**Kick-off: gantry-mounted robotic welding arm**

Makers of large welded frames ask us for a machine that welds a whole frame in one clamping. We build to order, each machine for one customer's hall, about 20 a year. It is a middle-priced product: spend where the torch needs it, buy what can be bought.

**What it must do**
- Weld frames up to 8 m long and 5 m wide, with seams 0.4 to 1.5 m above the floor and the torch upright over any of them.
- Carry 12 kg on an ISO 9409-1-40-4-M6 tool flange.
- Move between seams at 12 m/min or more along the hall and 20 m/min across it.
- Bring the wire tip back to a taught point within 0.5 mm.
- Hold every axis when power fails.

**Where it stands**
- The hall's crane passes at 5 m; nothing may stand higher.
- Halls run from 10 to 30 °C, with spatter and grinding dust. On a customer's floor, expect to set out widths no better than ±2 mm.
- Supply is 400 V three-phase, fused at 63 A. The customer's weld source gives up to 500 A and stands beside the machine.
- Fitters need safe access to whatever sits at height, to EN ISO 14122: 500 N sideways on a guardrail, 1500 N on a rung.

**Getting it there**
- No piece longer than 8 m on the truck; no lift on site above 3 t.

**Our shop**
We are steel fabricators with a machine shop and a small foundry. Time on the long mill is our bottleneck, so large frames may have only short facing cuts. Special tooling must pay for itself within 20 machines a year.

---

## What the frame and the hall ask for

The torch tip lies 392 mm below the wrist centre. An upright torch on a seam at 0.4 m puts the wrist at 0.79 m; on a seam at 1.5 m it is at 1.89 m. The arm must span that 1.1 m anywhere over 8 × 5 m.

A 20 K swing on a 6.7 m gauge gives 6700 × 12e-6 × 20 = 1.6 mm. With ±2 mm of setting-out, the rails can be 3.6 mm off gauge. That decides how the machine is guided.

## Gantry, and how the arm hangs

| Choice | Option | Outcome |
|---|---|---|
| Gantry | Beam on raised runways | The cross drive's 7 kN peak acts 2.6 m up: 18 kNm at the floor, against 3.4 kNm on a low bed |
| | One leg, 5.5 m overhang | 4.9 kN of carriage and arm bends two 200 × 400 × 10 girders by FL³/3EI = 2.8 mm |
| | **Portal on two floor beds** | The same girders on two legs: FL³/48EI = 0.3 mm |
| Height | Short arm on a lift | One more braked axis to carry |
| | **Longer arm, no lift** | Covers the height by itself |
| Guiding | Rollers on both rails | 3.6 mm would have to spread the legs |
| | **Left rail guides, right foot floats** | Nothing is forced |

The shoulder hangs at 2.11 m. From there the arm reaches 880 + √(250² + 925²) = 1838 mm to the wrist. The lowest seam needs 1318 mm straight down, which leaves 1.28 m sideways.

The deck lies at 3.06 m and the ladder's stiles end at 4.26 m, under the crane.

## A beam with its load in front

The arm hangs 420 mm ahead of the front girder's axis, so that girder carries 1.6 times the load and the rear one is relieved. Taken alone it sags 1.0 mm. The sag repeats, so taught points include it.

One size 35 profile rail lies on top and takes the weight. A second on the front face takes the tilt. The two stand at right angles and run for 6 m; milling seats for both would fill the long mill. Each rail therefore lies on resin cast against a lined-up master. Only the two leg pads under the beam are milled.

## Feet that tolerate the floor

Four 320 mm wheels run on 50 kg/m rails. Rollers with 0.15 mm play steer on the left rail. On the right they stand 5 mm off and only catch. The notches in the foot's ends leave 7 mm.

A pinion fixed to the floating foot would jam: its 0.3 mm backlash is used up after 0.3/(2 tan 20°) = 0.41 mm of approach. The right drive therefore sits on a slide in bronze gibs, tied to the rail by a roller opposite the pinion.

## Axes: what they need and what they have

Estimated masses: upper arm 44 kg, elbow 32, forearm 17, wrist 5, plus the 12 kg load centred 150 mm before the flange and 175 mm off its axis. Stretched level, the shoulder holds (44 × 0.44 + 32 × 0.98 + 17 × 1.4 + 5 × 1.85 + 12 × 2.1) × 9.81 = 1070 Nm.

| Axis | Needs | Rated |
|---|---|---|
| Travel | 6 t × 0.5 m/s² + 1% rolling = 3.6 kN | 2 × 3.5 kN |
| Cross | 0.5 t × 1 m/s² = 0.5 kN | 3.5 kN |
| J1 | 180 kg m² × 3 rad/s² = 540 Nm; tilt 1.3 kNm | 710 Nm; 1.76 kNm |
| J2 | 1070 Nm | 1225 Nm, set by the reducer |
| J3 | The same without the upper arm, levers 0.88 m shorter: 309 Nm | 480 Nm |
| J4, J5 | 118 N × √(0.25² + 0.175²) m = 36 Nm | 68, 51 Nm |
| J6 | 118 N × 0.175 m = 21 Nm | 44 Nm |

J2's drive can peak at 3000 Nm. Sixteen M10 screws on its output hold 16 × 38 kN × 0.15 × 58 mm = 5.3 kNm by friction; eight would slip.

The travel motors have 5 Nm brakes. Through 40:1 these put 200 Nm on a gearbox that bears 220. An 18 Nm brake would put 720 on it.

## Pieces and processes at 20 a year

| Pieces | Material | Process and what it asks |
|---|---|---|
| Beds, feet, columns, beam, carriage | S235 | Sawn and laser-cut, welded; joint flanges start 30 mm thick and are milled to 25 |
| Wheels, axles | C45 | Turned |
| Float slide; gibs | S235; bronze CuSn12 | Milled |
| Arm base, turret, upper arm | Cast iron | Sand-cast, 2° draft, 3 mm stock on seats |
| Elbow, forearm, wrist | Aluminium A356 | Sand-cast, the same rules |
| Spur gears | 42CrMo4 | Hobbed |
| Drum covers | 5052-H32 | Spun |
| Cases, fascia, apron | DC01 | Laser-cut, folded |
| Guardrail stanchions | S355 | Sawn tube |

The outer links are aluminium because each kilogram in mid-forearm costs J2 14 Nm, and only 155 Nm are spare.

Motors, reducers, bearings, rails, racks, chains, torch, feeder and switchgear are bought.

## Current, cables and hoses

Two 95 mm² cables carry 500 A at 2.6 A/mm² through the drag chains. The return leaves the work by a copper bar on insulators, so that it does not pass through rails and bearings. The arm's harness runs through the hollow J1, along the upper arm in a sleeve, and through the hollow J4.

## Building and servicing it

The beds are levelled on jack screws and anchored; rails and racks follow. Then come the feet and the columns, and the beam in one lift. The portal is squared on its rails before the joint dowels are reamed. Carriage, access parts and cabinets follow, then the arm from its base outward.

Travel drives come out through covers on the feet's outer faces.

## Check against the brief

- **8 × 5 m:** met. Between the limit switches, travel is 9.06 m and cross 5.2 m, with about 6.2 m clear between the sides.
- **Seams at 0.4 to 1.5 m:** met. The shoulder drum stays above 1.96 m.
- **12 kg:** met for holding torque at every joint but J2, on estimated masses without the cables. At J2 it isn't shown: the margin is 13%, and the cables along the arm use up part of it, so arm and cables have to be weighed. Hard moves are to be tested: J2's 3 kNm peak is more than the 1.76 kNm of tilt that J1's bearings are rated for. The amplifier therefore caps J2 at its rated 1225 Nm. The weights at the shoulder add 1.30 - 1.07 = 0.23 kNm, so the bearings see 1.46 kNm, and 0.3 kNm is left for the swinging arm's pull on the shoulder. A stop on J2's 2.75 kNm brake can bring 2.75 + 0.23 = 2.98 kNm, over that rating. What it does to them has to be worked out with the reducer's maker; if they can't bear it, J2 needs a weaker brake or J1 a larger reducer.
- **Speeds:** met; 15 m/min at the travel motor's 3000 rpm, and 25 m/min across.
- **0.5 mm return:** missed over a 20 K swing without correction, otherwise to be tested. At the frame's far edge the beam's growth shifts the tip by 5850 × 12e-6 × 20 = 1.4 mm; along the hall the beds can add 4000 × 12e-6 × 20 = 1.0 mm from their middle to the frame's ends. The seam camera is therefore to read a fixed mark at each corner of the frame, and the controller to correct the taught points between them. The marks and the correction aren't in the model yet; what error that leaves is to be tested. Each rack has 0.3 mm of tooth play, so points should be approached from one side.
- **Holding without power:** met. J2's brake gives 18 × 153 = 2.75 kNm; all axes have brakes.
- **5 m height:** met, 4.26 m at the ladder; with arm and torch pointed up, the tip would reach about 4.3 m.
- **3 t lift, 8 m length:** met. The beam weighs about 2.5 t (girders 1.24, deck 0.41, seats 0.28, the rest 0.6) and is 7.17 m long. The beds come in 6 m halves.
- **63 A supply:** met. 21 kW of amplifiers draw 30 A, behind a 50 A breaker.
- **Access loads:** met for strength in the rungs and stanchions; the deck and the guardrail's movement are to be tested. A rung sees 1500 × 490/4 Nmm over 1206 mm³ = 152 MPa, of S235's 235. A stanchion sees 500 × 1133 over 2726 mm³ = 208 MPa, of S355's 355; taken alone it bends 26 mm at the top, of the 30 that the standard allows. A stanchion's 572 Nm may bend the 6 mm deck alone, so each stands over a girder or an 80 × 80 × 5 tube. At the deck's ends the load twists that tube, with 572 000/(2 × 75² × 5) = 10 MPa. The rear grab rail's post still stands on the deck alone and needs such a tube too.
- **EN ISO 14122 as a whole:** missed. The deck's front edge is open to the carriage, and the ladder has no gate. Toward the carriage, toe board and guardrail must run behind the drag chain, which swings out past the deck's left end, and their posts need tubes under them too. How they pass the ladder's head has to be worked out: the carriage at its end stop leaves less than 0.3 m to the rear grab rail's post. The landing's sides have only the grab rails, 746 mm apart, and need a toe board and a closer rail.
  - Ladder: its rungs clear the column's post by 267 mm and the foot with its cover by 201, where 200 is asked; 160 mm further in they would clear them by 107 and less than 50. The deck reaches out to it with a landing on three brackets, and a mat there stops the machine when someone steps up.
  - Rear and ends: a toe board stands 120 mm over the deck. The lower rail, 634 mm up, leaves 497 mm below it and 490 above, where 500 is allowed; 150 mm lower it would leave 640 above and call for a third rail. At the left end the board stops short of the drag chain's way: over the front 0.4 m the rail leaves 617 mm open below it, until the guardrail toward the carriage shuts that strip off.
  - Past the mat: a switch in the control desk gives up its only key when it is turned to stop. The fitter takes that key up, and the machine stays stopped. The crane, 1.94 m over the deck, must be kept away too, and that needs the customer's word.
  - Cabinet and wire spool: missed. The cabinet hangs 1.86 to 2.50 m up on the left column, the spool 3.0 m up in front of the carriage, beyond the deck's open edge. Each needs a platform to work from.
- **±2 mm and 10 to 30 °C:** met for the guiding. The right foot can float 5 mm either way and needs 3.6 mm.
- **Spatter and dust:** to be tested; the racks lie open.
- **500 A:** to be tested for heat in the drag chains. The torch is rated 550 A, the arm's connector 500 A.
- **Short cuts on large frames:** met; the joint faces are 1 m long.
- **Price, and the castings' patterns:** not costed.

Other weak spots: the ladder must come off before the right drive can come out. The turret is thick at the root of its shoulder and may hold a shrinkage cavity, so the first casting is to be sectioned there.

## Before anyone climbs this portal

The model that follows has no guardrail, toe board or gate toward the carriage yet, nothing more at the landing's sides, no tube under the rear grab rail's post, and no platform for cabinet and wire spool. These, the crane, and J2's brake and holding margin hold up its release; the camera's marks can wait until points are taught.

design.py (build123d, millimetres) builds the pieces and their assembly, and ends with product, the parts list, where each made piece names the folder of its shop programs. Part 1 of 6:

FILE: design.py
"""Travelling portal with a hanging six-axis torch arm. x runs along the beam, y along the beds, z up."""

import functools
import math
from bisect import bisect
from collections import namedtuple
from itertools import accumulate

from build123d import *

# ---------------------------------------------------------------- screws (ISO 261, 273, 4762, 4017, 7380)
# Cap screws are class 12.9, the others 8.8 or better; all that have no lock nut go in with threadlocker.
PITCH = {3: 0.5, 4: 0.7, 5: 0.8, 6: 1, 8: 1.25, 10: 1.5, 12: 1.75, 16: 2, 20: 2.5}
CORE = {3: 2.5, 4: 3.3, 5: 4.2, 6: 5, 8: 6.8, 10: 8.5, 12: 10.2, 16: 14, 20: 17.5}
CLEAR = {3: 3.4, 4: 4.5, 5: 5.5, 6: 6.6, 8: 9, 10: 11, 12: 13.5, 16: 17.5, 20: 22}
HEAD = {3: 5.5, 4: 7, 5: 8.5, 6: 10, 8: 13, 10: 16, 12: 18, 16: 24, 20: 30}
SOCKET = {3: 2.5, 4: 3, 5: 4, 6: 5, 8: 6, 10: 8, 12: 10, 16: 14, 20: 17}
HEX_HEAD = {10: 6.4, 12: 7.5, 16: 10, 20: 12.5}
NUT_H, THIN_NUT_H = {6: 5.2, 12: 10.8, 16: 14.8, 20: 18}, {12: 6, 16: 8}
WASHER = {5: (5.3, 10, 1), 10: (10.5, 20, 2)}  # ISO 7089
CLINCH_SHANK, CLINCH_D, STUD_L, EYE_T, EYE_L, EYE_D = 5.4, 7.9, 16, 1, 20, 8  # M4 clinch nut, M6 earth stud and its ring terminal for 10 mm2
BUTTON = {4: (7.6, 2.2), 5: (9.5, 2.75), 6: (10.5, 3.3)}
SMALL_SOCKET = {4: 2.5, 5: 3, 6: 4}
FIT = 0.04  # play of a pilot in its bore
LEAD = 1  # lead-in of a seat
EDGE = 0.3  # break on the cut edges that a hand meets
FACING = 5  # stock on the joint flanges and the arm's mount plate, milled off after welding
DIAMOND, DIAMOND_ANGLE = {6: (1, 0.06), 12: (2.5, 0.08)}, 60  # diamond pins: the lands' width and their play in the hole, which take up 0.18 either way in the holes' distance
DIAMOND_PRESS = {6: 0.02, 12: 0.03}  # their shanks are ground to r6 for a hole reamed to H7

# ---------------------------------------------------------------- beds and rails
GAUGE = 6700
SIDES = (-1, 1)
BED_START, BED_L, BED_W = -2200, 6000, 300  # two sections a side
PAD_T, PAD_L = 10, 200  # levelling pads
FLANGE_T, WEB_H, WEB_T, BED_END_T = 15, 300, 12, 20
SOLE_TOP = PAD_T + FLANGE_T
BED_H = SOLE_TOP + WEB_H + FLANGE_T
BAY, RIB_T, SNIPE = 1000, 12, 15
RIBS = [k * BAY for k in range(-2, 3)]
BAYS = [(k + 0.5) * BAY for k in range(-3, 3)]
ANCHOR_X, JACK_OFF = 110, 70
SPLICE = [(x, z) for x in (-100, 100) for z in (90, 250)]
CLIP_X, CLIP_W, CLIP_H, CLIP_HEEL, CLIP_RELIEF = 85, 50, 25, 11, 1
CLIPS = [(k + 0.5) * 1128 for k in range(-3, 3)]
RAIL_H, RAIL_FOOT, RAIL_HEAD, RAIL_WEB, RAIL_TOE, RAIL_HEAD_H = 152, 132, 70, 16, 12, 34  # 50 kg/m rail, machined
RAIL_TOP = BED_H + RAIL_H
LEDGE_Z, LEDGE_X, LEDGE_T = 60, 53, 18  # seat of the rack
RACK_L, RACK_W, TOOTH, RACK_BACK, RACK_HOLE = 2000, 30, 10, 32, 11  # 10 mm circular pitch
RACK_SCREWS = [(k + 0.5) * 375 for k in range(-3, 3)]  # every third hole of the rack, with the two that hold its ends
PINION_TEETH, BACKLASH = 20, 0.3
MODULE = TOOTH / math.pi
PINION_R = MODULE * PINION_TEETH / 2
MESH = RACK_W - MODULE + PINION_R  # from the rack's back to the pinion's axis
STOP_X, STOP_Y, STOP_W, STOP_L, STOP_H, STOP_BUFFER_Z = 100, 2930, 60, 100, 250, 215  # end stops
BUFFER_D, BUFFER_L = 60, 50
EARTH_BAR, EARTH_BAR_Y, EARTH_BAR_GAP = (100, 1300, 10), 2450, 20  # bare copper; the gap parts it from the bed
EARTH_FEET, EARTH_TAKES, RETURN_Y = [(0, k * 500) for k in (-1, 0, 1)], [(0, (k + 0.5) * 200) for k in range(-2, 2)], 610  # insulators, work leads and return cable
EARTH_TAB, INSULATOR_D, INSULATOR_H, LUG_PALM, RETURN_D, RETURN_LUG_L = (100, 60), 40, 25, (37, 6), 27, 100
SUPPORTS_Y, SUPPORT_Z, SUPPORT_D, SUPPORT_L, SUPPORT_PLATE = (2200, 4150), 375, 50, 130, (80, 70, 15)  # rollers under the travel chain's upper run
SWITCH_M, SWITCH_PITCH, SWITCH_L, SWITCH_GAP = 12, 1, 100, 2.5  # inductive switch M12 x 1 (IEC 60947-5-2) and its gap to a dog
LIMIT_X, LIMIT_Y, LIMIT_Z, LIMIT_DOG_L, LIMIT_DOG_T, OVERRUN = 136, 1000, 425, 120, 15, 100  # the limit switches trip this far before the buffers

# ---------------------------------------------------------------- feet
FOOT_L, FOOT_W, FOOT_TOP_L = 2400, 340, 1000
FOOT_Z, KNEE_Z, NECK_Z, FOOT_TOP_Z = 440, 770, 1190, 1240
SIDE_T, NOSE_T, NOSE_R = 12, 8, 10
FOOT_IN = FOOT_W - 2 * SIDE_T
NOTCH_W, NOTCH_H = 84, 58
WHEELBASE, WHEEL_D, WHEEL_W = 1550, 320, 100  # wheel sizes
AXLE_Z = RAIL_TOP + WHEEL_D / 2
AXLE_D, AXLE_PRESS, RACE_PLAY, COLLAR_D = 65, 0.09, 0.03, 78  # the outer rings slide in their cups
BRG_BORE, BRG_D, BRG_W, BRG_X, END_FLOAT = 50, 110, 27, 120, 0.5  # bearing 21310, which aligns itself in the welded foot
CUP_D, CUP_T, CUP_SPIGOT, CUP_PCD = 200, 20, 140, 172
HATCH_Y, HATCH_Z, HATCH, HATCH_HOLE, HATCH_SCREWS, HATCH_T = 175, 625, 150, 100, 124, 3
SERVICE_AT, SERVICE_HOLE, SERVICE_COVER = (HATCH_Y, 780), (260, 500), (320, 540)  # the travel drive comes out here
SERVICE_SCREWS = [(s * 145, (k + 0.5) * 160) for s in SIDES for k in range(-2, 2)]
BULKHEAD_Y, BULKHEAD_T, BULKHEAD_Z = 470, 10, 510
SHELF_T, SHELF_L, SHELF_NOTCH = 15, 240, 116
SLIDE, SLIDE_SCREWS, SLIDE_HOLE = (124, 220, 12), (90, 190), 13  # the left travel drive's plate; its wide holes set the pinion's mesh
SIDE_HOLES, SIDE_HOLE_Z, LIMIT_ANGLE = (-50, 50), 560, (50, 100, 8, 140)  # the limit switch's bracket takes the rear pair of holes
ANGLE, ANGLE_T, ANGLE_L, ANGLE_Z = 100, 15, 310, 495  # roller bracket
NOSE_SCREWS, NOSE_HOLE = [(x, z) for x in (-135, 135) for z in (530, 580)], 13  # the wide holes centre the rollers on the rail
ROLLER_D, ROLLER_W, ROLLER_Y, ROLLER_COLLAR, ROLLER_STUD = 35, 18, 62, (20, 14), 32.5  # cam follower KRE35
ROLLER_X = (RAIL_HEAD + ROLLER_D) / 2
GUIDE_PLAY, FLOAT = 0.15, 5  # from roller to rail, a side: the left rail alone guides; the right foot floats across its rail, and its rollers only catch it
FLOAT_SLIDE, KEEL_W, WING_T, NUT_POCKET = (240, 160), 112, 8, 40  # carries the right drive, which follows its rail as the foot floats
GIB, GIB_GROOVE, GIB_PLAY = (210, 40, 20), 10, 0.1
HOOK_Y, HOOK_T, HOOK_LEG, HOOK_SCREWS, HOOK_HOLE = 950, 25, 20, (475, 520), 12
MAST, MAST_Z, MAST_H, MAST_CAP, MAST_T = 60, 600, 800, 110, 8
MAST_PLATE, MAST_SCREWS = (130, 150), [(x, z) for x in (-50, 50) for z in (610, 720)]
SENSOR, SENSOR_Z, SENSOR_SCREWS = (60, 36, 22), 715, 40

# ---------------------------------------------------------------- columns
JOINT_T, JOINT_HOLE, DUCT_D = 25, (220, 260), 50
JOINT_SCREWS = [(x, y) for x in (-143, 143) for y in (-450, -170, 170, 450)]
JOINT_PINS, PIN_D, PIN_L = [(-140, 0), (140, 0)], 16, 40  # dowels
# The dowel holes are reamed together and the dowels driven once the portal is bolted and squared on its rails; each flange's own route shows them finished
POST, POST_WALL, POST_Y, POST_L = 220, 10, 320, 1310
POST_Z = FOOT_TOP_Z + 2 * JOINT_T
TIE_W, TIE_H, TIE_WALL, TIES_Z = 180, 220, 8, (1470, 2440)
POST_MARKS = [(20, 210), (70, 210), (10, 135), (80, 135)]  # four spare tapped holes
POST_EARTH_Z = 1750
STATION, STATION_Z, STATION_SCREWS, STATION_HOLE, STATION_NECK, STATION_BUTTONS = (80, 200, 65), 1550, [(0, -88), (0, 88)], 24, 14, (45, -10, -50)  # stop, reset and override key on each rear post

# ---------------------------------------------------------------- beam and deck
BEAM_L, GIRDER_W, GIRDER_H, GIRDER_WALL = 7000, 200, 400, 10  # each girder is two lengths
BEAM_Z = POST_Z + POST_L + 2 * JOINT_T
BEAM_TOP = BEAM_Z + GIRDER_H
FACE_Y, GIRDER_GAP = -480, 500
FRONT_Y = FACE_Y + GIRDER_W / 2
REAR_Y = FRONT_Y + GIRDER_W + GIRDER_GAP
DIAPHRAGM_T, DIAPHRAGM_IN, DIAPHRAGM_HOLE, GIRDER_CAP_T = 10, 15, 130, 4
BRACE, BRACE_WALL, BRACE_Z = 120, 6, 80
BRACES_X, DIAGONAL_X, DIAGONAL_ANGLE = (-3150, -1450, 0, 1450, 3150), 2550, 40
BELLY = (1060, 700, 10)
JOIST, JOIST_WALL, JOISTS_X = 80, 5, [k * 835 for k in range(-4, 5)]  # outriggers, every other one under a rear stanchion
DECK_T, DECK_Y, DECK_JOINTS = 6, (-318, 920), (JOISTS_X[3], JOISTS_X[5])  # the plates meet on outriggers
DECK_Z = BEAM_TOP + DECK_T
LUG_AT, LUG_H, LUG_R, LUG_HOLE, LUG_T = (2220, -40), 135, 50, 40, 20
LUG_SUNK, LUG_PLAY = DECK_T + 2 * GIRDER_WALL, 0.5  # each lug passes through the deck and stands on a cross member of its own
MAT, MAT_AT, MAT_SCREWS = (500, 350, 12), (3400, -125), (470, 320)  # safety mat at the head of the ladder
LANDING, LANDING_BRACKETS, LANDING_BRACKET = (160, 160), (-235, -55, 125), (150, 70, 10)  # the deck reaches this far out to the ladder, up to this y
SEAT_T, TOP_SEAT_W, TOP_SEAT_Y, LOW_SEAT_W = 20, 200, -520, 60  # guide seats
GROUT_T, GROUT_W, GROUT_SHOULDER = 2, 50, 5  # each guide's bed and shoulder are cast in epoxy against a lined-up master
GUIDE_L, GUIDE_W, GUIDE_H, TOP_GUIDE_Y, LOW_GUIDE_Z = 6000, 34, 29, -430, 2700  # size 35 profile rail
GUIDE_SCREWS = [k * 240 + 120 for k in range(-12, 12)]  # every third hole of the rail
BLOCK_L, BLOCK_W, BLOCK_H, BLOCK_HOLES, BLOCK_X = 112, 70, 55, 50, 150  # HGH35 block
CROSS_RACK_Y = -352
COVER_L, SHEET_T, SHEET_R = 1750, 2, 2
FASCIA_Z, FASCIA_LIP, FASCIA_SCREWS = (2930, 3075), 32, [k * 250 for k in range(-3, 4)]
APRON_Z, APRON_OUT, APRON_LIP, APRON_SCREWS = (2665, 2752), 110, 28, (-750, 0, 750)
BUMP, BUMP_Z = 70, 2850
DOG, DOG_X = (26, 60, 10), -2740
CROSS_AT, CROSS_END = -430, 2700  # the carriage as drawn, and at either buffer
CROSS_LIMIT_AT, CROSS_DOG = (-195, -372), (20, 15)  # limit switch in the saddle and its dogs

# ---------------------------------------------------------------- guardrail and ladder
RAILING_D, STANCHION_D, TUBE_WALL, STANCHION_WALL, RAILING_R = 35, 32, 2.5, 6, 100
TOE, TOE_ENDS = (DECK_T + 120, 5), {-1: -50, 1: 165}  # toe boards on the deck's edges; the left one leaves the cross chain its way
RAILING_X, RAILING_Y, RAILING_Z = 3460, 880, (3690, 4215)
RAILING_ENDS = {-1: -470, 1: 280}
STANCHIONS = [(-RAILING_X, y) for y in (-450, 150, 740)] + [(x, RAILING_Y) for x in (-3340, -1670, 0, 1670, 3340)] + [(RAILING_X, y) for y in (740, 300)]
SHOE, SHOE_T, SHOE_SCREWS = 80, 12, 56  # each stanchion's foot plate, bolted to the seat or to a pad on the deck
STANCHION_Z = BEAM_TOP + SEAT_T + SHOE_T
LADDER_X, STILES_Y, STILE, STILE_WALL, STILE_Z = 3740, (-400, 120), (40, 30), 3, (150, 4260)  # the stiles travel clear over a boot
RUNG_D, RUNG_WALL, RUNG_COUNT, RUNG_PITCH = 25, 4, 11, 280
RUNGS_Z = [DECK_Z - RUNG_D / 2 - k * RUNG_PITCH for k in reversed(range(RUNG_COUNT))]  # the last tread is level with the deck
TAB, TABS_Z, COPE = (320, 70, 10), (1420, 2410), 4
FOOT_TAB, FOOT_TAB_Z = (240, 40, TAB[2]), 475  # holds each stile's lower end to the foot, under the service cover
LADDER_SCREWS_Z = (FOOT_TAB_Z, *TABS_Z)
GRAB_X, GRAB_Z, GRAB_R = 3220, (3460, 4235), 70
HOOP, HOOP_X, HOOP_OUT, HOOP_R, HOOPS_Z = (50, 5), 4410, 80, (60, 200), [2640 + k * 530 for k in range(4)]
STRAP_X, STRAP_Y = 4100, 120

# ---------------------------------------------------------------- cabinets, gas panel, chains
Case = namedtuple("Case", "width length depth fixings glands screwed")  # across the fold, along it, from the back to the lid; the walls that the lid is screwed to
CABINET, CABINET_Z = Case(700, 640, 255, (2 * POST_Y, 520), (-20, -80, -140, 40), (1,)), 2180
CONTROLLER, CONTROLLER_AT = Case(480, 560, 330, (380, 440), (-130, 20, 75, 135, -65), SIDES), (-2870, 250)
LID_LIP, LID_PLAY, CHASSIS_T, GASKET_W, GASKET_T = 28, 0.5, 6, 10, 3
HINGES_Y, HINGE_OUT, HINGE_L, HINGE_T, HINGE_R, HINGE_PIN, HINGE_SCREWS = (-200, 200), 9, 60, 3, 5.5, 5, (28, 40)  # on the cabinet's rear wall
LATCH_AT, LATCH_W, LATCH_SCREWS, FRONT_HANDLE_AT = (138, 275), 26, [(0, -12), (0, 12)], (-85, 185)  # on the controller's front
GLAND_D, GLAND_BORE, GLAND_L, EARTH_X, EARTH_Z, EARTH_IN = 32, 21, 8, -200, 60, 80
FILTER, FILTER_T, FILTER_HOLE, FILTER_SCREWS, FILTER_AT, FILTER_DEPTHS = 148, 6, 125, 137, (130, 165), (20, 60)
HANDLE_HOLES = [(0, -60), (0, 60)]
Module = namedtuple("Module", "size at")  # switchgear and amplifiers
MODULES = {"Contactor": Module((90, 110, 120), (-170, -60)), "Power supply": Module((60, 130, 120), (-50, -60)), "Safety relay": Module((45, 100, 115), (50, -60)),
           "Control breaker": Module((54, 90, 80), (130, -60)), "Breaker": Module((75, 90, 80), (220, -60)), "Feeder drive": Module((100, 120, 110), (200, 170)),
           "Circuit protector": Module((36, 90, 98), (7, -60)),
           "Arm amplifier": Module((150, 340, 220), (-85, 0)), "Portal amplifier": Module((90, 340, 200), (50, 0)), "Processor": Module((50, 340, 180), (135, 0))}
BOARD, BOARD_AT, BOARD_SCREWS, PILLAR_H = (100, 70, 1.6), (0, 150), (90, 60), 10  # interface board
SWITCH_AT, LID_STOP, OPERATOR_NECK, OPERATOR_HOLE, SWITCH = (-280, 150), (170, 100), 22, 22.5, 60  # main switch in the cabinet's rear wall, stop button in the controller's lid
PANEL, PANEL_AT = (380, 600, 60), (-3780, -400, 1490)
KNOBS, DIALS = [(-37, k * 132 - 230) for k in range(4)], [(117, k * 167 - 205) for k in range(3)]
KNOB_D, KNOB_NECK, DIAL_D, DIAL_NECK, NECK_L = 80, 36, 92, 76, 12
PANEL_BLOCK, PANEL_BLOCK_Z, PANEL_SCREWS = (90, 50), 1245, [(-25, 0), (25, 0)]
SPINE, SPINE_WALL = (25, 50), 3  # carries the gas panel
SPOOL_AT, SPOOL_D, SPOOL_H, SPOOL_T, SPOOL_SCREWS = (20, 3000), 320, 130, 6, 290  # rides on the carriage's back plate
CHAIN_W, CHAIN_H, CHAIN_SIDE, LINK = 110, 70, 10, 80
CHAIN_ARM, CHAIN_ARM_WALL, CHAIN_ARM_L, CHAIN_ARM_AT, CHAIN_SCREWS, CHAIN_END_T = 100, 6, 200, 60, 50, 6
CROSS_CHAIN_Y, CROSS_CHAIN_R, CROSS_CHAIN_BEND, CROSS_CHAIN_FIXED, CROSS_CHAIN_MOVING = -130, 100, -2300, 1080, -175
TRAVEL_CHAIN_R, TRAVEL_CHAIN_BEND, TRAVEL_CHAIN_FIXED, TRAVEL_CHAIN_MOVING = 200, 5450, 4300, 1100
TRAY = (160, 50, 6)

# ---------------------------------------------------------------- carriage
CARRIAGE_W, SADDLE_T, SADDLE_Y, BACK_T, BACK_Y, BACK_Z = 460, 30, -200, 20, -600, (2790, 3200)
SADDLE_Z = BEAM_TOP + SEAT_T + BLOCK_H
TONGUE_Y, TONGUE_T, TONGUE_H = FACE_Y - SEAT_T - BLOCK_H, 20, 82  # reaches up behind the apron
MOUNT_Z, MOUNT_T, MOUNT_Y, MOUNT_HOLE = 2635, 25, -985, 110
CHEEK_T, CHEEK_X, STRIKER = 15, 205, (100, 30)
SADDLE_HOLDING = [(s * 100, -530) for s in SIDES]  # screw the saddle to the mill's plate
RISER, RISER_SCREWS = (220, 170, 40), (180, 110)
HOME_AT = (-170, 2975)
GUARD, GUARD_SCREWS, GUARD_GAP = 200, (-60, 60), 5  # round the cross pinion
CONNECTOR, CONNECTOR_AT, CONNECTOR_SCREWS = (110, 100, 100), (-810, 2790), [(-65, 0), (65, 0)]  # the arm's base connector on the right cheek
LAMP_AT, LAMP_D, LAMP_TIERS = (-170, -555), 66, (130, 70, 140)

# ---------------------------------------------------------------- bought drives
Motor = namedtuple("Motor", "flange pilot pcd screw shaft reach key body brake encoder flange_t")
LARGE = Motor(130, 110, 145, 8, 22, 58, 6, 140, 40, 40, 12)  # 2.6 kW, 10 Nm
TRAVEL = LARGE._replace(flange=120, body=110)  # 1.5 kW, 5 Nm; no wider than its gearbox, so that it has room to float
MEDIUM = Motor(90, 80, 100, 6, 19, 40, 6, 115, 35, 35, 10)  # 1 kW, 4 Nm
SMALL = Motor(60, 50, 70, 5, 14, 30, 5, 70, 30, 25, 7)  # 400 W, 1.27 Nm
Reducer = namedtuple("Reducer", "flange flange_t pilot spigot reach head head_t case_pcd case_screw head_pcd head_screw count input race rows")  # race: section of a main bearing; rows: where each begins
J1_BOX = Reducer(210, 20, 170, 30, 45, 150, 14, 192, 8, 116, 10, 8, 82, (20, 14), (-20, 10))
J2_BOX = J1_BOX._replace(input=42, count=16)  # the screws hold 5300 Nm by friction
J3_BOX = Reducer(160, 16, 128, 25, 38, 112, 14, 146, 6, 80, 8, 14, 36, (15, 12), (-15, 5))  # the screws hold 2000 Nm
J4_BOX = Reducer(190, 16, 160, 20, 37, 152, 12, 176, 6, 139, 5, 8, 54, (10, 10), (-6,))
WRIST_BOX = Reducer(110, 8, 86, 22, 26, 76, 11, 99, 4, 62, 5, 6, 26, (10, 10), (-6,))
SPIGOT_CORD, SPIGOT_GROOVE, SPIGOT_RING_Z, FACE_CORD, FACE_GROOVE = 3, (4, 2.5), -10, 1.5, (2.1, 1.15)  # O-rings on the reducers' spigots and the motors' faces; grooves: width and depth
PLANET, PLANET_L, PLANET_PCD, PLANET_NOSE, PLANET_REACH, PLANET_SHAFT = 120, 130, 130, (90, 70), 125, 25  # planetary gearbox, size 120
Stage = namedtuple("Stage", "module pinion wheel width hub_t hub_d pcd screw bore seal")  # spur stage ahead of a hollow reducer, in a closed grease chamber; seal: the lip seal on its cable tube
J1_STAGE = Stage(2, 24, 72, 24, 14, 116, 100, 6, 67, (85, 10))
J4_STAGE = Stage(1.5, 24, 60, 14, 10, 78, 66, 4, 44, (55, 7))
J1_PORTS, J1_PORT_Z, J4_PORTS, J4_PORT_BACK = [(-20, s * 68) for s in SIDES], 373, [(0, s * 62) for s in SIDES], 62  # grease goes in by a nipple and out by a plug
PORT_SPOT, PORT_OVER, PORT_DEPTH = 14, 20, 16
GEAR_PLAY, TUBE_PLAY, SEAL_LIP = 0.15, 0.05, 0.8
PILOT_H, SHAFT_SEAL, END_CAP_T = 3, (6, 7), 2.5  # a motor's pilot and the section of the oil seal in it; the cap that shuts a solid reducer's output
END_WASHER, J4_WASHER = (28, 3), (18, 2)  # ISO 7094
BELT_PITCH, PULLEY_TEETH, BELT_W, BELT_T, BELT_SPAN = 5, (20, 32), 15, 2, 190  # HTD 5M
RATIO = {"travel": 40, "cross": 20, "J1": 32.5, "J2": 153, "J3": 141, "J4": 27, "J5": 50, "J6": 50}

# ---------------------------------------------------------------- arm: each link has X forward, Z away from the base, Y toward the motors
J1_Y = -800
SHOULDER_OUT, SHOULDER_UP, UPPER_L, ELBOW_OFF, FOREARM_L, WRIST_L = 150, 525, 880, 250, 925, 100
J2_POSE, J3_POSE, J5_POSE = 150, -210, -30
STOCK, DRAFT = 3, 2
BASE_PINS, BASE_PIN, BASE_PIN_L = [(s * 146, s * 100) for s in SIDES], 12, 30  # locate the arm on the carriage
BASE_SQUARE, BASE_T, BASE_SCREWS, BASE_R, BASE_H, BASE_WALL, BASE_DECK, SPOT_FACE = 340, 30, 284, (168, 156), 280, 12, 28, 32
BASE_WEB, BASE_WEB_DOWN = 22, 5  # thick enough for the hub's riser to feed the wall through it
WAIST_Z, WAIST_R, TURRET_TOP = 285, 160, 390
HOLDING_HOLES = (120, 240)  # screw the turret to the mill's plate
J2_Y, J2_R, J2_MOTOR_BACK, J2_RIM, J2_COVER_L = -105, 150, 55, 135, 208
J3_Y, J3_R, J3_MOTOR_BACK, J3_RIM, J3_COVER_L = -77, 110, 47, 153, 148
RIM_L, RIM_WALL, DRUM_T, DRUM_R, DRUM_SCREWS = 20, 13, 2, 24, {J2_R: (-45, 45, 135), J3_R: (135, 225, 315)}
DRUM_RELIEF = {J2_R: 4, J3_R: 6}  # behind the reducer; the wall there keeps the motor's blind threads out of the grease
VENT_D, VENT_Z, VENT_ANGLE = 50, 88, -55  # in the shoulder's cover
J4_X, J4_R, J4_MOTOR_BACK = 185, 98, 62
SHOULDER_ROWS = [(z, x0, x1, y0, y1, 3.5, 0) for z, x0, x1, y0, y1 in [(312, 10, 150, -92, 80), (345, 30, 176, -96, 52), (385, 44, 222, -98, 12), (430, 52, 258, -96, 9), (480, 62, 276, -88, 8)]]
NECK_ROWS = [(z, x0, x1, y0, y1, 3.5, 0) for z, x0, x1, y0, y1 in [(-10, -96, 100, -56, 54), (60, -80, 160, -58, 54), (120, 0, 180, -60, 56), (165, 68, 181, -60, 58), (205, 118, 179, -56, 56)]]
NECK_WALL, PAD_Y, PLATE_ANGLE, PLATE_OUT, PLATE_ALONG, PLATE, HARNESS_IN, HARNESS_HOLE = 10, 54, 30, 124, 60, (190, 80, 3), 30, 40
FEEDER_BOSSES, FEEDER_Y = [(140, 42), (140, 108)], 106
UPPER_MID, UPPER_WALL, HUB_RECESS, HUB_T = 195, 8, 4, 22
UPPER_ROWS = [(x, -w, w, z0, z1, (3, 4), UPPER_MID) for x, w, z0, z1 in [
    (-125, 125, 160, 248), (20, 125, 160, 256), (160, 108, 163, 265), (370, 82, 165, 268), (590, 76, 160, 262), (770, 92, 146, 242), (865, 105, 136, 230), (985, 105, 136, 226)]]
HUB_CAPS, CAP_T = ((144, 260), (104, 236)), 3  # bore and height of the two hand holes
SLEEVE_X, SLEEVE_ENDS, SLEEVE_Z, SLEEVE_D, SLEEVE_UP, CLAMP_SCREWS, CLAMP_FOOT, CLAMP_T = (230, 620), (20, 780), 272, 50, 30, 70, 39, 20
TUBE_WALL_ARM, ROOT_T = 7, 10
FOREARM_ROWS = [(x, -w, w, -h, h, n, 0) for x, w, h, n in [(226, 60, 60, 2), (330, 63, 63, 2), (560, 64, 64, 2), (660, 65, 65, 2.4), (750, 64, 64, 2.8), (808, 64, 64, 2.8)]]
CHEEK_Y, CHEEK_R, CHEEK_FROM, J5_Y, BELT_FLOOR, BELT_ROOM = (-62, -136), 72, 700, -84, -100, 50
SLOT_X, SLOT_W = (530, 660), 52
MOTOR_PLATE, MOTOR_PLATE_SCREWS, MOTOR_SLOT, MOTOR_WINDOW = (124, 76, 6), (104, 44), (11, 6), (88, 70)
LEAD_HOLE, LEAD_HOLE_X, J2_LEAD_HOLE, BUSH_L = 24, 14, 30, 9  # cable ways in the elbow and the turret; they pass plugs of 18 and 28
J6_X, WRIST_R, WRIST_BACK, WRIST_HOLE, WRIST_BOSS, WRIST_LID_PCD, WRIST_HUB_T = 60, 56, -100, 74, 50, 87, 12
LID_HOLE, LID_HOLE_X = 28, -17  # the last motor's plug reaches through it
TOOL_PCD, TOOL_PILOT, TOOL_PIN, TOOL_PIN_L = 40, 25, 6, 14  # ISO 9409-1-40-4-M6
CRASH_D, CRASH_L, CRASH_PCD = 90, 70, 68
HOLDER_T, HOLDER_W, TORCH_D, TORCH_X, NOZZLE_L = 30, 90, 50, (72, 330), 62
TORCH_OUT = 175  # its lead passes the forearm's cheek at every turn of J6


# ================================================================ features
X, Y, Z = Vector(1, 0, 0), Vector(0, 1, 0), Vector(0, 0, 1)
UP, DOWN = (Align.CENTER, Align.CENTER, Align.MIN), (Align.CENTER, Align.CENTER, Align.MAX)
CUT = Mode.SUBTRACT
Seat = namedtuple("Seat", "plane d depth over core lead", defaults=(0, 0, 0, 0))  # a round cut from over to depth; core stays


def face(origin, z=Z, x=None):
    """A plane at origin that looks along z."""
    return Plane(origin, x_dir=x or (Y if abs(Vector(z).X) > 0.9 else X), z_dir=z)


def upright(origin, z):
    """A plane that looks along z and whose y points up."""
    return Plane(origin, x_dir=Z.cross(z), z_dir=z)


def flipped(plane):
    return Plane(plane.origin, x_dir=plane.x_dir, z_dir=-plane.z_dir)


def ring(count, pcd, start=None):
    """Points on a bolt circle; they straddle +x unless a start angle is given."""
    angles = [math.radians((180 / count if start is None else start) + 360 * k / count) for k in range(count)]
    return [(pcd / 2 * math.cos(a), pcd / 2 * math.sin(a)) for a in angles]


def corners(dx, dy, at=(0, 0)):
    return [(at[0] + a * dx / 2, at[1] + b * dy / 2) for a in SIDES for b in SIDES]


def outline(points):
    """A polygon; a third value rounds that corner."""
    with BuildSketch() as sketch:
        Polygon(*[p[:2] for p in points], align=None)
        for x, y, radius in (p for p in points if len(p) == 3):
            fillet(sketch.vertices().sort_by_distance((x, y, 0))[0], radius)
    return sketch.sketch


def slab(shape, amount, plane=Plane.XY, mode=Mode.ADD, both=False):
    """Extrudes a sketch, or the polygon through a list of points, from the plane."""
    extrude(plane * (outline(shape) if isinstance(shape, list) else shape), amount, dir=plane.z_dir, mode=mode, both=both)


def rectangle(w, h, radius, at=(0, 0)):
    return [(at[0] + a * w / 2, at[1] + b * h / 2, *([radius] if radius else [])) for a, b in ((-1, -1), (1, -1), (1, 1), (-1, 1))]


def turned(profile, plane=Plane.XY, mode=Mode.ADD):
    """Revolves (radius, height) points about the plane's normal."""
    revolve(Plane(plane.origin, x_dir=plane.x_dir, z_dir=-plane.y_dir) * outline(profile), Axis(plane.origin, plane.z_dir), mode=mode)


def band(inner, outer, z0, z1):
    """The profile of a ring between two diameters."""
    return [(inner / 2, z0), (outer / 2, z0), (outer / 2, z1), (inner / 2, z1)]


def hexagon(across, z0, z1, bore):
    with BuildSketch(Plane.XY.offset(z0)) as sketch:
        RegularPolygon(across / 2, 6, major_radius=False)
        Circle(bore / 2, mode=CUT)
    extrude(sketch.sketch, z1 - z0)


def drill(plane, spots, d, depth):
    with Locations(plane), Locations(*spots):
        Cylinder(d / 2, depth, align=DOWN, mode=CUT)


def tap(plane, spots, m, depth, pitches=3):
    """Blind threads, drilled so many pitches deeper."""
    drill(plane, spots, m, depth)
    drill(plane, spots, CORE[m], depth + pitches * PITCH[m])


def counterbore(plane, spots, m, depth, sunk):
    drill(plane, spots, CLEAR[m], depth)
    drill(plane, spots, HEAD[m] + 2 - HEAD[m] % 1, sunk)


def machine(seats):
    for s in seats:
        mouth = [(s.d / 2, -s.lead), (s.d / 2 + s.lead, 0), (s.d / 2 + s.lead, s.over + 1), (0, s.over + 1)] if s.lead else [(s.d / 2, s.over), (s.core / 2, s.over)]
        turned([(s.core / 2, -s.depth), (s.d / 2, -s.depth), *mouth], s.plane, CUT)


def hollow(w, h, wall):
    """A cold-formed hollow section (EN 10219): corners of two walls."""
    with BuildSketch() as sketch:
        RectangleRounded(w, h, 2 * wall)
        RectangleRounded(w - 2 * wall, h - 2 * wall, wall, mode=CUT)
    return sketch.sketch


def folded(path, t, r):
    """The section of a sheet that lies to the left of a path, with bends of inside radius r."""
    ways = [(Vector(b) - Vector(a)).normalized() for a, b in zip(path, path[1:])]
    near, far = [], []
    for k, point in enumerate(path):
        a, b = ways[max(k - 1, 0)], ways[min(k, len(ways) - 1)]
        shifted = Vector(point) + Z.cross(a + b) * (t / (1 + a.dot(b)))
        radii = [] if k in (0, len(ways)) else [r + t, r] if a.cross(b).Z > 0 else [r, r + t]
        near.append((*point, *radii[:1]))
        far.append((shifted.X, shifted.Y, *radii[1:]))
    return near + far[::-1]


def pan(w, h, depth):
    """A sheet w by h on z = 0 with four flanges folded up; the corners stay open by one bend."""
    gap = 2 * (SHEET_T + SHEET_R) + 1
    for plane, across, along in ((Plane.XZ, w, h), (Plane.YZ, h, w)):
        slab(folded([(-across / 2, depth), (-across / 2, 0), (across / 2, 0), (across / 2, depth)], SHEET_T, SHEET_R), (along - gap) / 2, plane, both=True)


def break_edges(sheet, t, size):
    """Chamfers the cut edges on both faces of a sheet t thick, but not the bend lines or the screw holes; size 0 leaves it as cut."""
    if size:
        normals = {}
        for side in sheet.faces():
            for edge in side.edges():
                normals.setdefault(edge, []).append(side.normal_at(edge @ 0.5))
        square = [edge for edge, pair in normals.items() if abs(pair[0].dot(pair[-1])) < 0.01 and abs(edge.length - t) > 0.01]
        chamfer([edge for edge in square if not edge.is_closed or edge.radius > DUCT_D / 2], size)


def teeth(module, count, backlash):
    """An involute wheel of 20 degrees, with a tooth on +x."""
    pitch_r, pressure = module * count / 2, math.radians(20)
    base_r, root_r, tip_r = pitch_r * math.cos(pressure), pitch_r - 1.25 * module, pitch_r + module
    involute = lambda r: math.tan(a := math.acos(min(base_r / r, 1))) - a
    half = lambda r: (math.pi * module - backlash) / (4 * pitch_r) + involute(pitch_r) - involute(r)
    point = lambda r, a: (r * math.cos(a), r * math.sin(a))
    low, step = max(base_r, root_r), 2 * math.pi / count
    flank, edges = (low, (low + 2 * pitch_r) / 3, tip_r), []
    for k in range(count):
        rise, fall = [point(r, k * step - half(r)) for r in flank], [point(r, k * step + half(r)) for r in flank[::-1]]
        roots = point(root_r, k * step + half(low)), point(root_r, (k + 1) * step - half(low))
        edges += [Edge.make_three_point_arc(*rise), Edge.make_line(rise[-1], fall[0]), Edge.make_three_point_arc(*fall), Edge.make_line(*roots)]
        if root_r < low:
            edges += [Edge.make_line(fall[-1], roots[0]), Edge.make_line(point(root_r, k * step - half(low)), rise[0])]
    return Face(Wire(edges))


def keyway(d, width, z0, z1):
    """A bore with its DIN 6885 keyway on +x."""
    turned(band(0, d, z0, z1), mode=CUT)
    slab(rectangle(key_reach(d, width), width, 0, (key_reach(d, width) / 2, 0)), z1 - z0, Plane.XY.offset(z0), CUT)


def key_reach(d, width):
    return d / 2 + width / 2 - 0.2


def key(d, width, z0, z1):
    """The DIN 6885 key that a bought shaft comes with, on +x."""
    slab(rectangle(width - 0.5, width - 0.04, 0, (d / 2 - 0.25, 0)), z1 - z0, Plane.XY.offset(z0))


def section(x, y0, y1, z0, z1, n, mid, slope):
    """The outline across X at x: y0 to y1 wide at height mid, z0 to z1 high. n: 2 an ellipse, 3 full, 6 nearly square, above and below. Both halves lean in from mid by slope, the draft."""
    y, half, edges = (y0 + y1) / 2, (y1 - y0) / 2, []
    for high, power in zip((z1 - mid, z0 - mid), n):
        lean = min(slope * abs(high), 0.6 * half)
        turns = [k * math.pi / 400 for k in range(401)]
        rise = [abs(math.sin(t)) ** (2 / power) if 0 < k < 400 else 0 for k, t in enumerate(turns)]
        fine = [Vector(x, y + (half - lean * r) * math.copysign(abs(math.cos(t)) ** (2 / power), math.cos(t)), mid + high * r) for t, r in zip(turns, rise)]
        run = [0, *accumulate((b - a).length for a, b in zip(fine, fine[1:]))]
        spots = [(bisect(run, s := run[-1] * k / 12) - 1, s) for k in range(1, 12)]
        points = [fine[0], *(fine[i] + (fine[i + 1] - fine[i]) * ((s - run[i]) / (run[i + 1] - run[i])) for i, s in spots), fine[-1]]
        ways = [Vector(0, -lean, way * high).normalized() * (run[-1] / 12) for way in (1, -1)]
        edges.append(Edge.make_spline(points, ways, parameters=list(range(13)), scale=False))
    return Wire(edges)


def barrel(row, depth):
    """Rows that close an end as a barrel about Z."""
    x, y0, y1, z0, z1, n, mid = row
    y, out = (y0 + y1) / 2, []
    for f in (0.12, 0.2, 0.3, 0.4, 0.5, 0.6, 0.7, 0.8, 0.87, 0.93, 0.97, 0.99, 1):
        fz = 1 - (1 - f) ** 4 * 1.3
        out.append((x + depth * (1 - math.sqrt(1 - f * f)), y + (y0 - y) * f, y + (y1 - y) * f, mid + (z0 - mid) * fz, mid + (z1 - mid) * fz, n, mid))
    return out


def even(rows):
    """Rows at even steps, on curves that pass through the given ones and never overshoot them."""
    flat = [(*r[:5], *(r[5] if isinstance(r[5], tuple) else (r[5], r[5])), r[6]) for r in rows]
    steps = [math.hypot(b[0] - a[0], max(abs(v - u) for u, v in zip(a[1:5], b[1:5]))) for a, b in zip(flat, flat[1:])]
    rates = [[(v - u) / h for u, v in zip(a, b)] for a, b, h in zip(flat, flat[1:], steps)]
    slopes = [rates[0], *([2 * p * q / (p + q) if p * q > 0 else 0 for p, q in zip(a, b)] for a, b in zip(rates, rates[1:])), rates[-1]]
    out, count = [], min(max(round(sum(steps) / 30), 12), 40)
    for i in range(count):
        s, k = i * sum(steps) / (count - 1), 0
        while k < len(steps) - 1 and s > steps[k]:
            s, k = s - steps[k], k + 1
        t, h = s / steps[k], steps[k]
        r = [(1 + 2 * t) * (1 - t) ** 2 * a + t * (1 - t) ** 2 * h * p + t * t * (3 - 2 * t) * b + t * t * (t - 1) * h * q for a, b, p, q in zip(flat[k], flat[k + 1], slopes[k], slopes[k + 1])]
        out.append((*r[:5], (r[5], r[6]), r[7]))
    return out


def body(rows, wall=0.0, start=0, end=0, at=Plane.XY):
    """A smooth solid along X through rows (x, y0, y1, z0, z1, n, mid), or with a wall the room inside it. start, end: the depth of a barrel that closes it."""
    rows = [(r[0], r[1] + wall, r[2] - wall, r[3] + wall, r[4] - wall, *r[5:]) for r in rows]
    if start:
        rows = barrel((rows[0][0] + wall, *rows[0][1:]), start - wall) + rows[1:]
    if end:
        rows = rows[:-1] + barrel((rows[-1][0] - wall, *rows[-1][1:]), wall - end)[::-1]
    rows = even(rows)
    near = [(rows[max(k - 1, 0)], rows[min(k + 1, len(rows) - 1)]) for k in range(len(rows))]
    steep = [min(math.hypot(1, max(abs(b[1] - a[1]), abs(b[2] - a[2])) / (b[0] - a[0])), 4) for a, b in near]
    return Solid.make_loft([at * section(*r, math.tan(math.radians(DRAFT)) * s) for r, s in zip(rows, steep)])


# ================================================================ beds
BED_INNER_L = BED_L - 2 * BED_END_T
ANCHORS = [(s * ANCHOR_X, y) for y in BAYS for s in SIDES]
JACKS = [(x, y + JACK_OFF) for x, y in ANCHORS]
CLIP_HOLES = [(s * CLIP_X, y) for y in CLIPS for s in SIDES]
RAIL_RACKS = [k * RACK_L for k in (-1, 0, 1)]
RAIL_THREADS = [(RACK_BACK + RACK_HOLE, y + hole) for y in RAIL_RACKS for hole in RACK_SCREWS]


def plate(points, t, edge=0):
    """A plain cut plate on z = 0."""
    with BuildPart() as part:
        slab(points, t)
        break_edges(part, t, edge)
    return part.part


def make_levelling_pad():
    with BuildPart() as part:
        Box(BED_W, PAD_L, PAD_T, align=UP)
        drill(Plane.XY.offset(PAD_T), [(s * ANCHOR_X, -JACK_OFF / 2) for s in SIDES], CLEAR[20], PAD_T)
    return part.part


def make_bed_sole():
    with BuildPart() as part:
        Box(BED_W, BED_INNER_L, FLANGE_T, align=DOWN)
        drill(Plane.XY, ANCHORS, CLEAR[20], FLANGE_T)
        drill(Plane.XY, JACKS, 16, FLANGE_T)
    return part.part


def make_bed_web():
    with BuildPart() as part:
        Box(WEB_T, BED_INNER_L, WEB_H, align=UP)
    return part.part


def make_bed_top():
    with BuildPart() as part:
        Box(BED_W, BED_INNER_L, FLANGE_T, align=DOWN)
        drill(Plane.XY, CLIP_HOLES, 12, FLANGE_T)
    return part.part


def make_bed_rib():
    a, b = WEB_T / 2, BED_W / 2
    return plate([(a + SNIPE, 0), (b, 0), (b, WEB_H), (a + SNIPE, WEB_H), (a, WEB_H - SNIPE), (a, SNIPE)], RIB_T)


def make_bed_end(edge=EDGE):
    with BuildPart() as part:
        slab(rectangle(BED_W, BED_H - PAD_T, 0, (0, (BED_H + PAD_T) / 2)), BED_END_T)
        drill(Plane.XY.offset(BED_END_T), SPLICE, CLEAR[20], BED_END_T)
        break_edges(part, BED_END_T, edge)
    return part.part


def make_end_stop():
    with BuildPart() as part:
        Box(STOP_W, STOP_L, STOP_H, align=UP)
        tap(face((0, STOP_L / 2, STOP_BUFFER_Z), Y), [(0, 0)], 12, 24)
    return part.part


def make_earth_bar():
    """The work leads are bolted to it; it stands on insulators, so that no weld current reaches rails and bearings."""
    top = Plane.XY.offset(EARTH_BAR[2])
    with BuildPart() as part:
        Box(*EARTH_BAR, align=UP)
        drill(top, EARTH_FEET, CLEAR[8], EARTH_BAR[2])
        drill(top, [*EARTH_TAKES, (0, RETURN_Y)], CLEAR[12], EARTH_BAR[2])
    return part.part


EARTH_TAB_OUT = EARTH_BAR_GAP + EARTH_BAR[0] / 2


def make_earth_tab():
    with BuildPart() as part:
        slab(rectangle(*EARTH_TAB, 0, (EARTH_TAB[0] / 2 - EARTH_TAB_OUT, 0)), -FLANGE_T)
        drill(Plane.XY, [(0, 0)], 8, FLANGE_T)
    return part.part


def make_insulator():
    with BuildPart() as part:
        turned([(0, -12), (4, -12), (4, 0), (INSULATOR_D / 2, 0), (INSULATOR_D / 2 - 4, INSULATOR_H), (0, INSULATOR_H)])
        drill(Plane.XY.offset(INSULATOR_H), [(0, 0)], 8, 12)
    return part.part


def make_return_lug():
    w, t = LUG_PALM
    with BuildPart() as part:
        slab(rectangle(w, RETURN_LUG_L / 2 + w / 2, 4, (0, RETURN_LUG_L / 4 - w / 4)), t)
        turned(band(0, RETURN_D, RETURN_LUG_L / 2 - 8, RETURN_LUG_L), face((0, 0, RETURN_D / 2), Y))
        drill(Plane.XY.offset(t), [(0, 0)], CLEAR[12], t)
    return part.part


def make_support_plate():
    w, h, t = SUPPORT_PLATE
    with BuildPart() as part:
        slab(rectangle(w, h, 0, (0, BED_H - FLANGE_T + h / 2)), t)
        drill(Plane.XY.offset(t), [(0, SUPPORT_Z)], 12, t)
    return part.part


def make_support_roller():
    """Sleeve and spindle are drawn as one"""
    with BuildPart() as part:
        turned([(0, -SUPPORT_PLATE[2]), (6, -SUPPORT_PLATE[2]), (6, 0), (12, 0), (12, 3), (SUPPORT_D / 2, 3), (SUPPORT_D / 2, SUPPORT_L, 3), (0, SUPPORT_L)])
        socket(8, SUPPORT_L, 6)
    return part.part


def make_travel_dog():
    with BuildPart() as part:
        Box(LIMIT_DOG_T, LIMIT_DOG_L, LIMIT_Z - SWITCH_GAP - BED_H, align=UP)
    return part.part


def make_chain_tray():
    w, h, t = TRAY
    with BuildPart() as part:
        slab([(-w / 2, 0), (w / 2, 0), (w / 2, h), (w / 2 - t, h), (w / 2 - t, t), (t - w / 2, t), (t - w / 2, h), (-w / 2, h)], BED_L / 2, Plane.YZ, both=True)
        drill(Plane.XY.offset(t), [(TRAVEL_CHAIN_FIXED - BED_START - 1.5 * BED_L, s * CHAIN_SCREWS / 2) for s in SIDES], 6, t)
    return part.part


def make_rail():
    foot, head, web, under = RAIL_FOOT / 2, RAIL_HEAD / 2, RAIL_WEB / 2, RAIL_H - RAIL_HEAD_H
    low = [(foot, 0), (foot, RAIL_TOE), (foot - 16, RAIL_TOE), (web, 2 * RAIL_TOE)]
    high = [(web, under - 6), (web + 6, under), (head, under), (head, RAIL_H - 3), (head - 3, RAIL_H)]
    ledge = [(web, LEDGE_Z - LEDGE_T), (LEDGE_X, LEDGE_Z - LEDGE_T), (LEDGE_X, LEDGE_Z), (RACK_BACK, LEDGE_Z), (RACK_BACK, LEDGE_Z + 8), (web, LEDGE_Z + 8)]
    with BuildPart() as part:
        slab(low + ledge + high + [(-x, z) for x, z in (low + high)[::-1]], BED_L / 2, Plane.XZ, both=True)
        drill(Plane.XY.offset(LEDGE_Z), RAIL_THREADS, 8, LEDGE_T)
    return part.part

def make_rail_clip():
    """Rocks on its heel, so that the screw presses its toe on the rail's foot."""
    toe, step = LEDGE_X + 1 - CLIP_X, RAIL_FOOT / 2 - CLIP_X
    with BuildPart() as part:
        slab([(step, CLIP_RELIEF), (CLIP_HEEL, CLIP_RELIEF), (CLIP_HEEL, 0), (toe + CLIP_W, 0), (toe + CLIP_W, CLIP_H), (toe, CLIP_H), (toe, RAIL_TOE), (step, RAIL_TOE)], CLIP_W / 2, Plane.XZ, both=True)
        drill(Plane.XY.offset(CLIP_H), [(0, 0)], CLEAR[12], CLIP_H)
    return part.part


@functools.cache
def make_rack():
    """Its back lies on y = 0, its teeth point to +y, and both ends are in the middle of a gap."""
    slope, root = math.tan(math.radians(20)), RACK_W - 2.25 * MODULE
    tip_half, root_half = TOOTH / 4 - MODULE * slope, TOOTH / 4 + 1.25 * MODULE * slope
    flanks = [(k * TOOTH + (TOOTH - RACK_L) / 2 + dx, y) for k in range(RACK_L // TOOTH) for dx, y in ((-root_half, root), (-tip_half, RACK_W), (tip_half, RACK_W), (root_half, root))]
    with BuildPart() as part:
        slab([(-RACK_L / 2, 0), (RACK_L / 2, 0), (RACK_L / 2, root), *flanks[::-1], (-RACK_L / 2, root)], RACK_W)
        counterbore(Plane.XY.offset(RACK_W), [(x, RACK_HOLE) for x in RACK_SCREWS], 8, RACK_W, 10)
    return part.part


def make_anchor():
    """Only its part above the floor is drawn"""
    with BuildPart() as part:
        turned([(0, -SOLE_TOP), (10, -SOLE_TOP), (10, 0), (18.5, 0), (18.5, 3), (10, 3), (10, 44), (8, 46), (0, 46)])
        with BuildSketch(Plane.XY.offset(3)):
            RegularPolygon(15, 6, major_radius=False)
        extrude(amount=18)
    return part.part


def make_buffer():
    with BuildPart() as part:
        turned([(0, -20), (6, -20), (6, 0), (BUFFER_D / 2, 0), (BUFFER_D / 2, BUFFER_L, 8), (0, BUFFER_L)])
    return part.part


# ================================================================ feet
WHEELS_Y = (-WHEELBASE / 2, WHEELBASE / 2)
NOSE_PATH = [(FOOT_L / 2, FOOT_Z), (FOOT_L / 2, KNEE_Z), (FOOT_TOP_L / 2, NECK_Z), (FOOT_TOP_L / 2, FOOT_TOP_Z)]
NOSE_FACE = face((0, FOOT_L / 2, 0), Y, -X)  # its y is the height above the floor
DRIVE_X, DRIVE_Z = RACK_BACK + MESH, BED_H + LEDGE_Z + PLANET_REACH
SENSOR_HOLES = [(s * SENSOR_SCREWS / 2, SENSOR_Z) for s in SIDES]
planet_holes = lambda at=(0, 0): [(at[0] + x, at[1] + y) for x, y in ring(4, PLANET_PCD)]


def side_plate(at, opening, spots):
    """x lies along the bed, y is the height; it serves on either hand."""
    half = [NOSE_PATH[0], (*NOSE_PATH[1], NOSE_R + NOSE_T), (*NOSE_PATH[2], NOSE_R), NOSE_PATH[3]]
    top = Plane.XY.offset(SIDE_T)
    with BuildPart() as part:
        slab(half + [(-p[0], *p[1:]) for p in half[::-1]], SIDE_T)
        for y in WHEELS_Y:
            drill(top, [(y, AXLE_Z)], CUP_SPIGOT + 0.5, SIDE_T)
            drill(top, [(y + a, AXLE_Z + b) for a, b in ring(6, CUP_PCD)], 10, SIDE_T)
        slab(rectangle(*opening, 10, at), SIDE_T, mode=CUT)
        drill(top, [(at[0] + y, at[1] + z) for y, z in spots], 6, SIDE_T)
    return part.part


def make_foot_side(edge=EDGE):
    with BuildPart() as part:
        add(side_plate((HATCH_Y, HATCH_Z), (HATCH_HOLE, HATCH_HOLE), corners(HATCH_SCREWS, HATCH_SCREWS)))
        drill(Plane.XY.offset(SIDE_T), [(s * LIMIT_Y + y, SIDE_HOLE_Z) for s in SIDES for y in SIDE_HOLES], CLEAR[8], SIDE_T)
        break_edges(part, SIDE_T, edge)
    return part.part


LIMIT_SHELF = SIDE_HOLE_Z + 20 - LIMIT_ANGLE[1]


def make_limit_bracket():
    """Its back lies on y = 0 and its foot on z = 0."""
    w, h, t, length = LIMIT_ANGLE
    with BuildPart() as part:
        slab([(0, 0), (w, 0), (w, t), (t, t), (t, h), (0, h)], length / 2, Plane.YZ, both=True)
        drill(Plane.XZ, [(x, SIDE_HOLE_Z - LIMIT_SHELF) for x in SIDE_HOLES], 8, t)
        drill(Plane.XY.offset(t), [(0, FOOT_IN / 2 - LIMIT_X)], SWITCH_M, t)
    return part.part


def make_switch():
    """Its sensing face lies on z = 0."""
    return revolved(chamfered([(0, 0), (SWITCH_M / 2, 0), (SWITCH_M / 2, SWITCH_L), (4, SWITCH_L), (4, SWITCH_L + 10), (0, SWITCH_L + 10)], 1, size=0.5))


def make_outer_side(edge=EDGE):
    with BuildPart() as part:
        add(side_plate(SERVICE_AT, SERVICE_HOLE, SERVICE_SCREWS))
        drill(Plane.XY.offset(SIDE_T), [(s * HOOK_Y, z) for s in SIDES for z in HOOK_SCREWS], 10, SIDE_T)
        break_edges(part, SIDE_T, edge)
    return part.part


def make_nose(spots=(), m=0):
    with BuildPart() as part:
        slab(folded(NOSE_PATH, NOSE_T, NOSE_R), FOOT_IN / 2, Plane.YZ, both=True)
        slab([(-NOTCH_W / 2, FOOT_Z), (NOTCH_W / 2, FOOT_Z), (NOTCH_W / 2, FOOT_Z + NOTCH_H, 6), (-NOTCH_W / 2, FOOT_Z + NOTCH_H, 6)], NOSE_T, NOSE_FACE.offset(-NOSE_T), CUT)
        drill(NOSE_FACE, NOSE_SCREWS, NOSE_HOLE, NOSE_T)
        if spots:
            drill(NOSE_FACE, spots, m, NOSE_T)
    return part.part


def make_sensor_nose():
    with BuildPart() as part:
        add(make_nose(SENSOR_HOLES, 5))
        drill(NOSE_FACE, [(0, SENSOR_Z)], 14, NOSE_T)
    return part.part


def make_mast_nose():
    return make_nose(MAST_SCREWS, 8)


def make_bulkhead():
    h = FOOT_TOP_Z - BULKHEAD_Z
    with BuildPart() as part:
        slab(rectangle(FOOT_IN, h, 0, (0, h / 2)), BULKHEAD_T)
        drill(Plane.XY.offset(BULKHEAD_T), [(0, h / 4), (0, 3 * h / 4)], 180, BULKHEAD_T)
    return part.part


def shelf(notch_x, spots):
    """x points toward the middle of the machine; the notch is open from notch_x on."""
    with BuildPart() as part:
        slab(rectangle(FOOT_IN, SHELF_L, 0), SHELF_T)
        slab(rectangle(FOOT_IN, SHELF_NOTCH, 4, (notch_x + FOOT_IN / 2, 0)), SHELF_T, mode=CUT)
        drill(Plane.XY.offset(SHELF_T), spots, 10, SHELF_T)
    return part.part


def make_drive_shelf():
    """The notch passes the pinion and the gearbox's screw heads."""
    return shelf(DRIVE_X - SHELF_NOTCH / 2, corners(*SLIDE_SCREWS, (DRIVE_X, 0)))


def make_travel_plate():
    """Comes out with the drive; its screws are reached from above."""
    top = Plane.XY.offset(SLIDE[2])
    with BuildPart() as part:
        Box(*SLIDE, align=UP)
        machine([SLIDE_SEAT])
        drill(top, planet_holes(), CLEAR[8], SLIDE[2])
        drill(top, corners(*SLIDE_SCREWS), SLIDE_HOLE, SLIDE[2])
    return part.part


SLIDE_SEAT = Seat(face((0, 0, SLIDE[2])), PLANET_NOSE[0], SLIDE[2], lead=LEAD)
FLOAT_X, FLOAT_T, FLOAT_ROOM = DRIVE_X + (PLANET - FLOAT_SLIDE[0]) / 2, DRIVE_Z - ANGLE_Z, (FOOT_IN - PLANET) / 2 - DRIVE_X
roller_seat = lambda x, y: Seat(face((x, y, 0), -Z), ROLLER_COLLAR[0], ANGLE_T, lead=LEAD / 2)
FLOAT_SEATS = [Seat(face((DRIVE_X, 0, FLOAT_T)), PLANET_NOSE[0], FLOAT_T, lead=LEAD), Seat(face((-ROLLER_X, 0, FLOAT_T)), NUT_POCKET, FLOAT_T - ANGLE_T), roller_seat(-ROLLER_X, 0)]
GIB_X, GIB_Y, GIB_SCREWS = DRIVE_X - SLIDE_SCREWS[0] / 2, SLIDE_SCREWS[1] / 2, [(k * SLIDE_SCREWS[0], 0) for k in (-1, 0, 1)]
GIB_FACE, GROOVE_Z, GROOVE_W = (FLOAT_SLIDE[1] + GIB_PLAY) / 2 - GIB_GROOVE - GIB_Y, SLIDE[2] - WING_T, WING_T + GIB_PLAY
GROOVE_MOUTH = face((0, GIB_FACE, GROOVE_Z + GROOVE_W / 2), -Y)


def make_slide_shelf():
    """The notch passes the float slide's keel."""
    return shelf(FLOAT_X - FLOAT_SLIDE[0] / 2 - FLOAT_ROOM, [(GIB_X + x, s * GIB_Y) for s in SIDES for x, _ in GIB_SCREWS])


def make_float_slide():
    """Its roller runs on the rail's outer flank, opposite the pinion, and holds that in mesh; the roller's eccentric sets the backlash. x = 0 lies over the rail."""
    with BuildPart() as part:
        slab(rectangle(FLOAT_SLIDE[0], KEEL_W, 0, (FLOAT_X, 0)), FLOAT_T)
        slab(rectangle(*FLOAT_SLIDE, 0, (FLOAT_X, 0)), WING_T, Plane.XY.offset(FLOAT_T - WING_T))
        machine(FLOAT_SEATS)
        counterbore(face((DRIVE_X, 0, 0), -Z), planet_holes(), 8, FLOAT_T, FLOAT_T - SLIDE[2])
    return part.part


def make_slide_gib():
    """A wing of the float slide runs greased in its groove; it is set to the slide by a feeler. Its screws stand on y = 0."""
    half, lead = GROOVE_W / 2, LEAD / 2
    flank = [(half + lead, 0), (half, lead), (half, GIB_GROOVE)]
    with BuildPart() as part:
        slab(rectangle(*GIB[:2], 0, (0, GIB_FACE + GIB[1] / 2)), GIB[2])
        slab([(GIB_FACE + y, GROOVE_Z + half + s * z) for s in SIDES for z, y in flank[::-s]], GIB[0] / 2, Plane.YZ, CUT, both=True)
        drill(Plane.XY.offset(GIB[2]), GIB_SCREWS, CLEAR[10], GIB[2])
    return part.part


def joint_flange(hole, edge):
    """Its joint face lies on z = 0, and is milled after welding: true to a foot's axles, to a column's other end, or in one plane under the beam."""
    with BuildPart() as part:
        slab(rectangle(FOOT_W, FOOT_TOP_L, 0), JOINT_T)
        slab(rectangle(*JOINT_HOLE, 20), JOINT_T, mode=CUT)
        drill(Plane.XY.offset(JOINT_T), [(0, POST_Y)], DUCT_D + 20, JOINT_T)
        drill(Plane.XY.offset(JOINT_T), JOINT_SCREWS, hole, JOINT_T)
        drill(Plane.XY.offset(JOINT_T), JOINT_PINS, PIN_D, JOINT_T)
        break_edges(part, JOINT_T, edge)
    return part.part


def make_tapped_flange(edge=EDGE):
    """The top of a foot, and the pad under each end of the beam."""
    return joint_flange(20, edge)


def make_column_flange(edge=EDGE):
    return joint_flange(CLEAR[20], edge)


roller_spots = lambda play: [(s * (ROLLER_X + play), ROLLER_Y) for s in SIDES]


def roller_angle(play):
    with BuildPart() as part:
        slab([(0, 0), (ANGLE, 0), (ANGLE, ANGLE_T), (ANGLE_T, ANGLE_T), (ANGLE_T, ANGLE), (0, ANGLE)], ANGLE_L / 2, Plane.YZ, both=True)
        drill(Plane.XZ, [(x, z - ANGLE_Z) for x, z in NOSE_SCREWS], 10, ANGLE_T)
        machine([roller_seat(*spot) for spot in roller_spots(play)])
    return part.part


def make_roller_bracket():
    return roller_angle(GUIDE_PLAY)


def make_catch_bracket():
    return roller_angle(FLOAT)
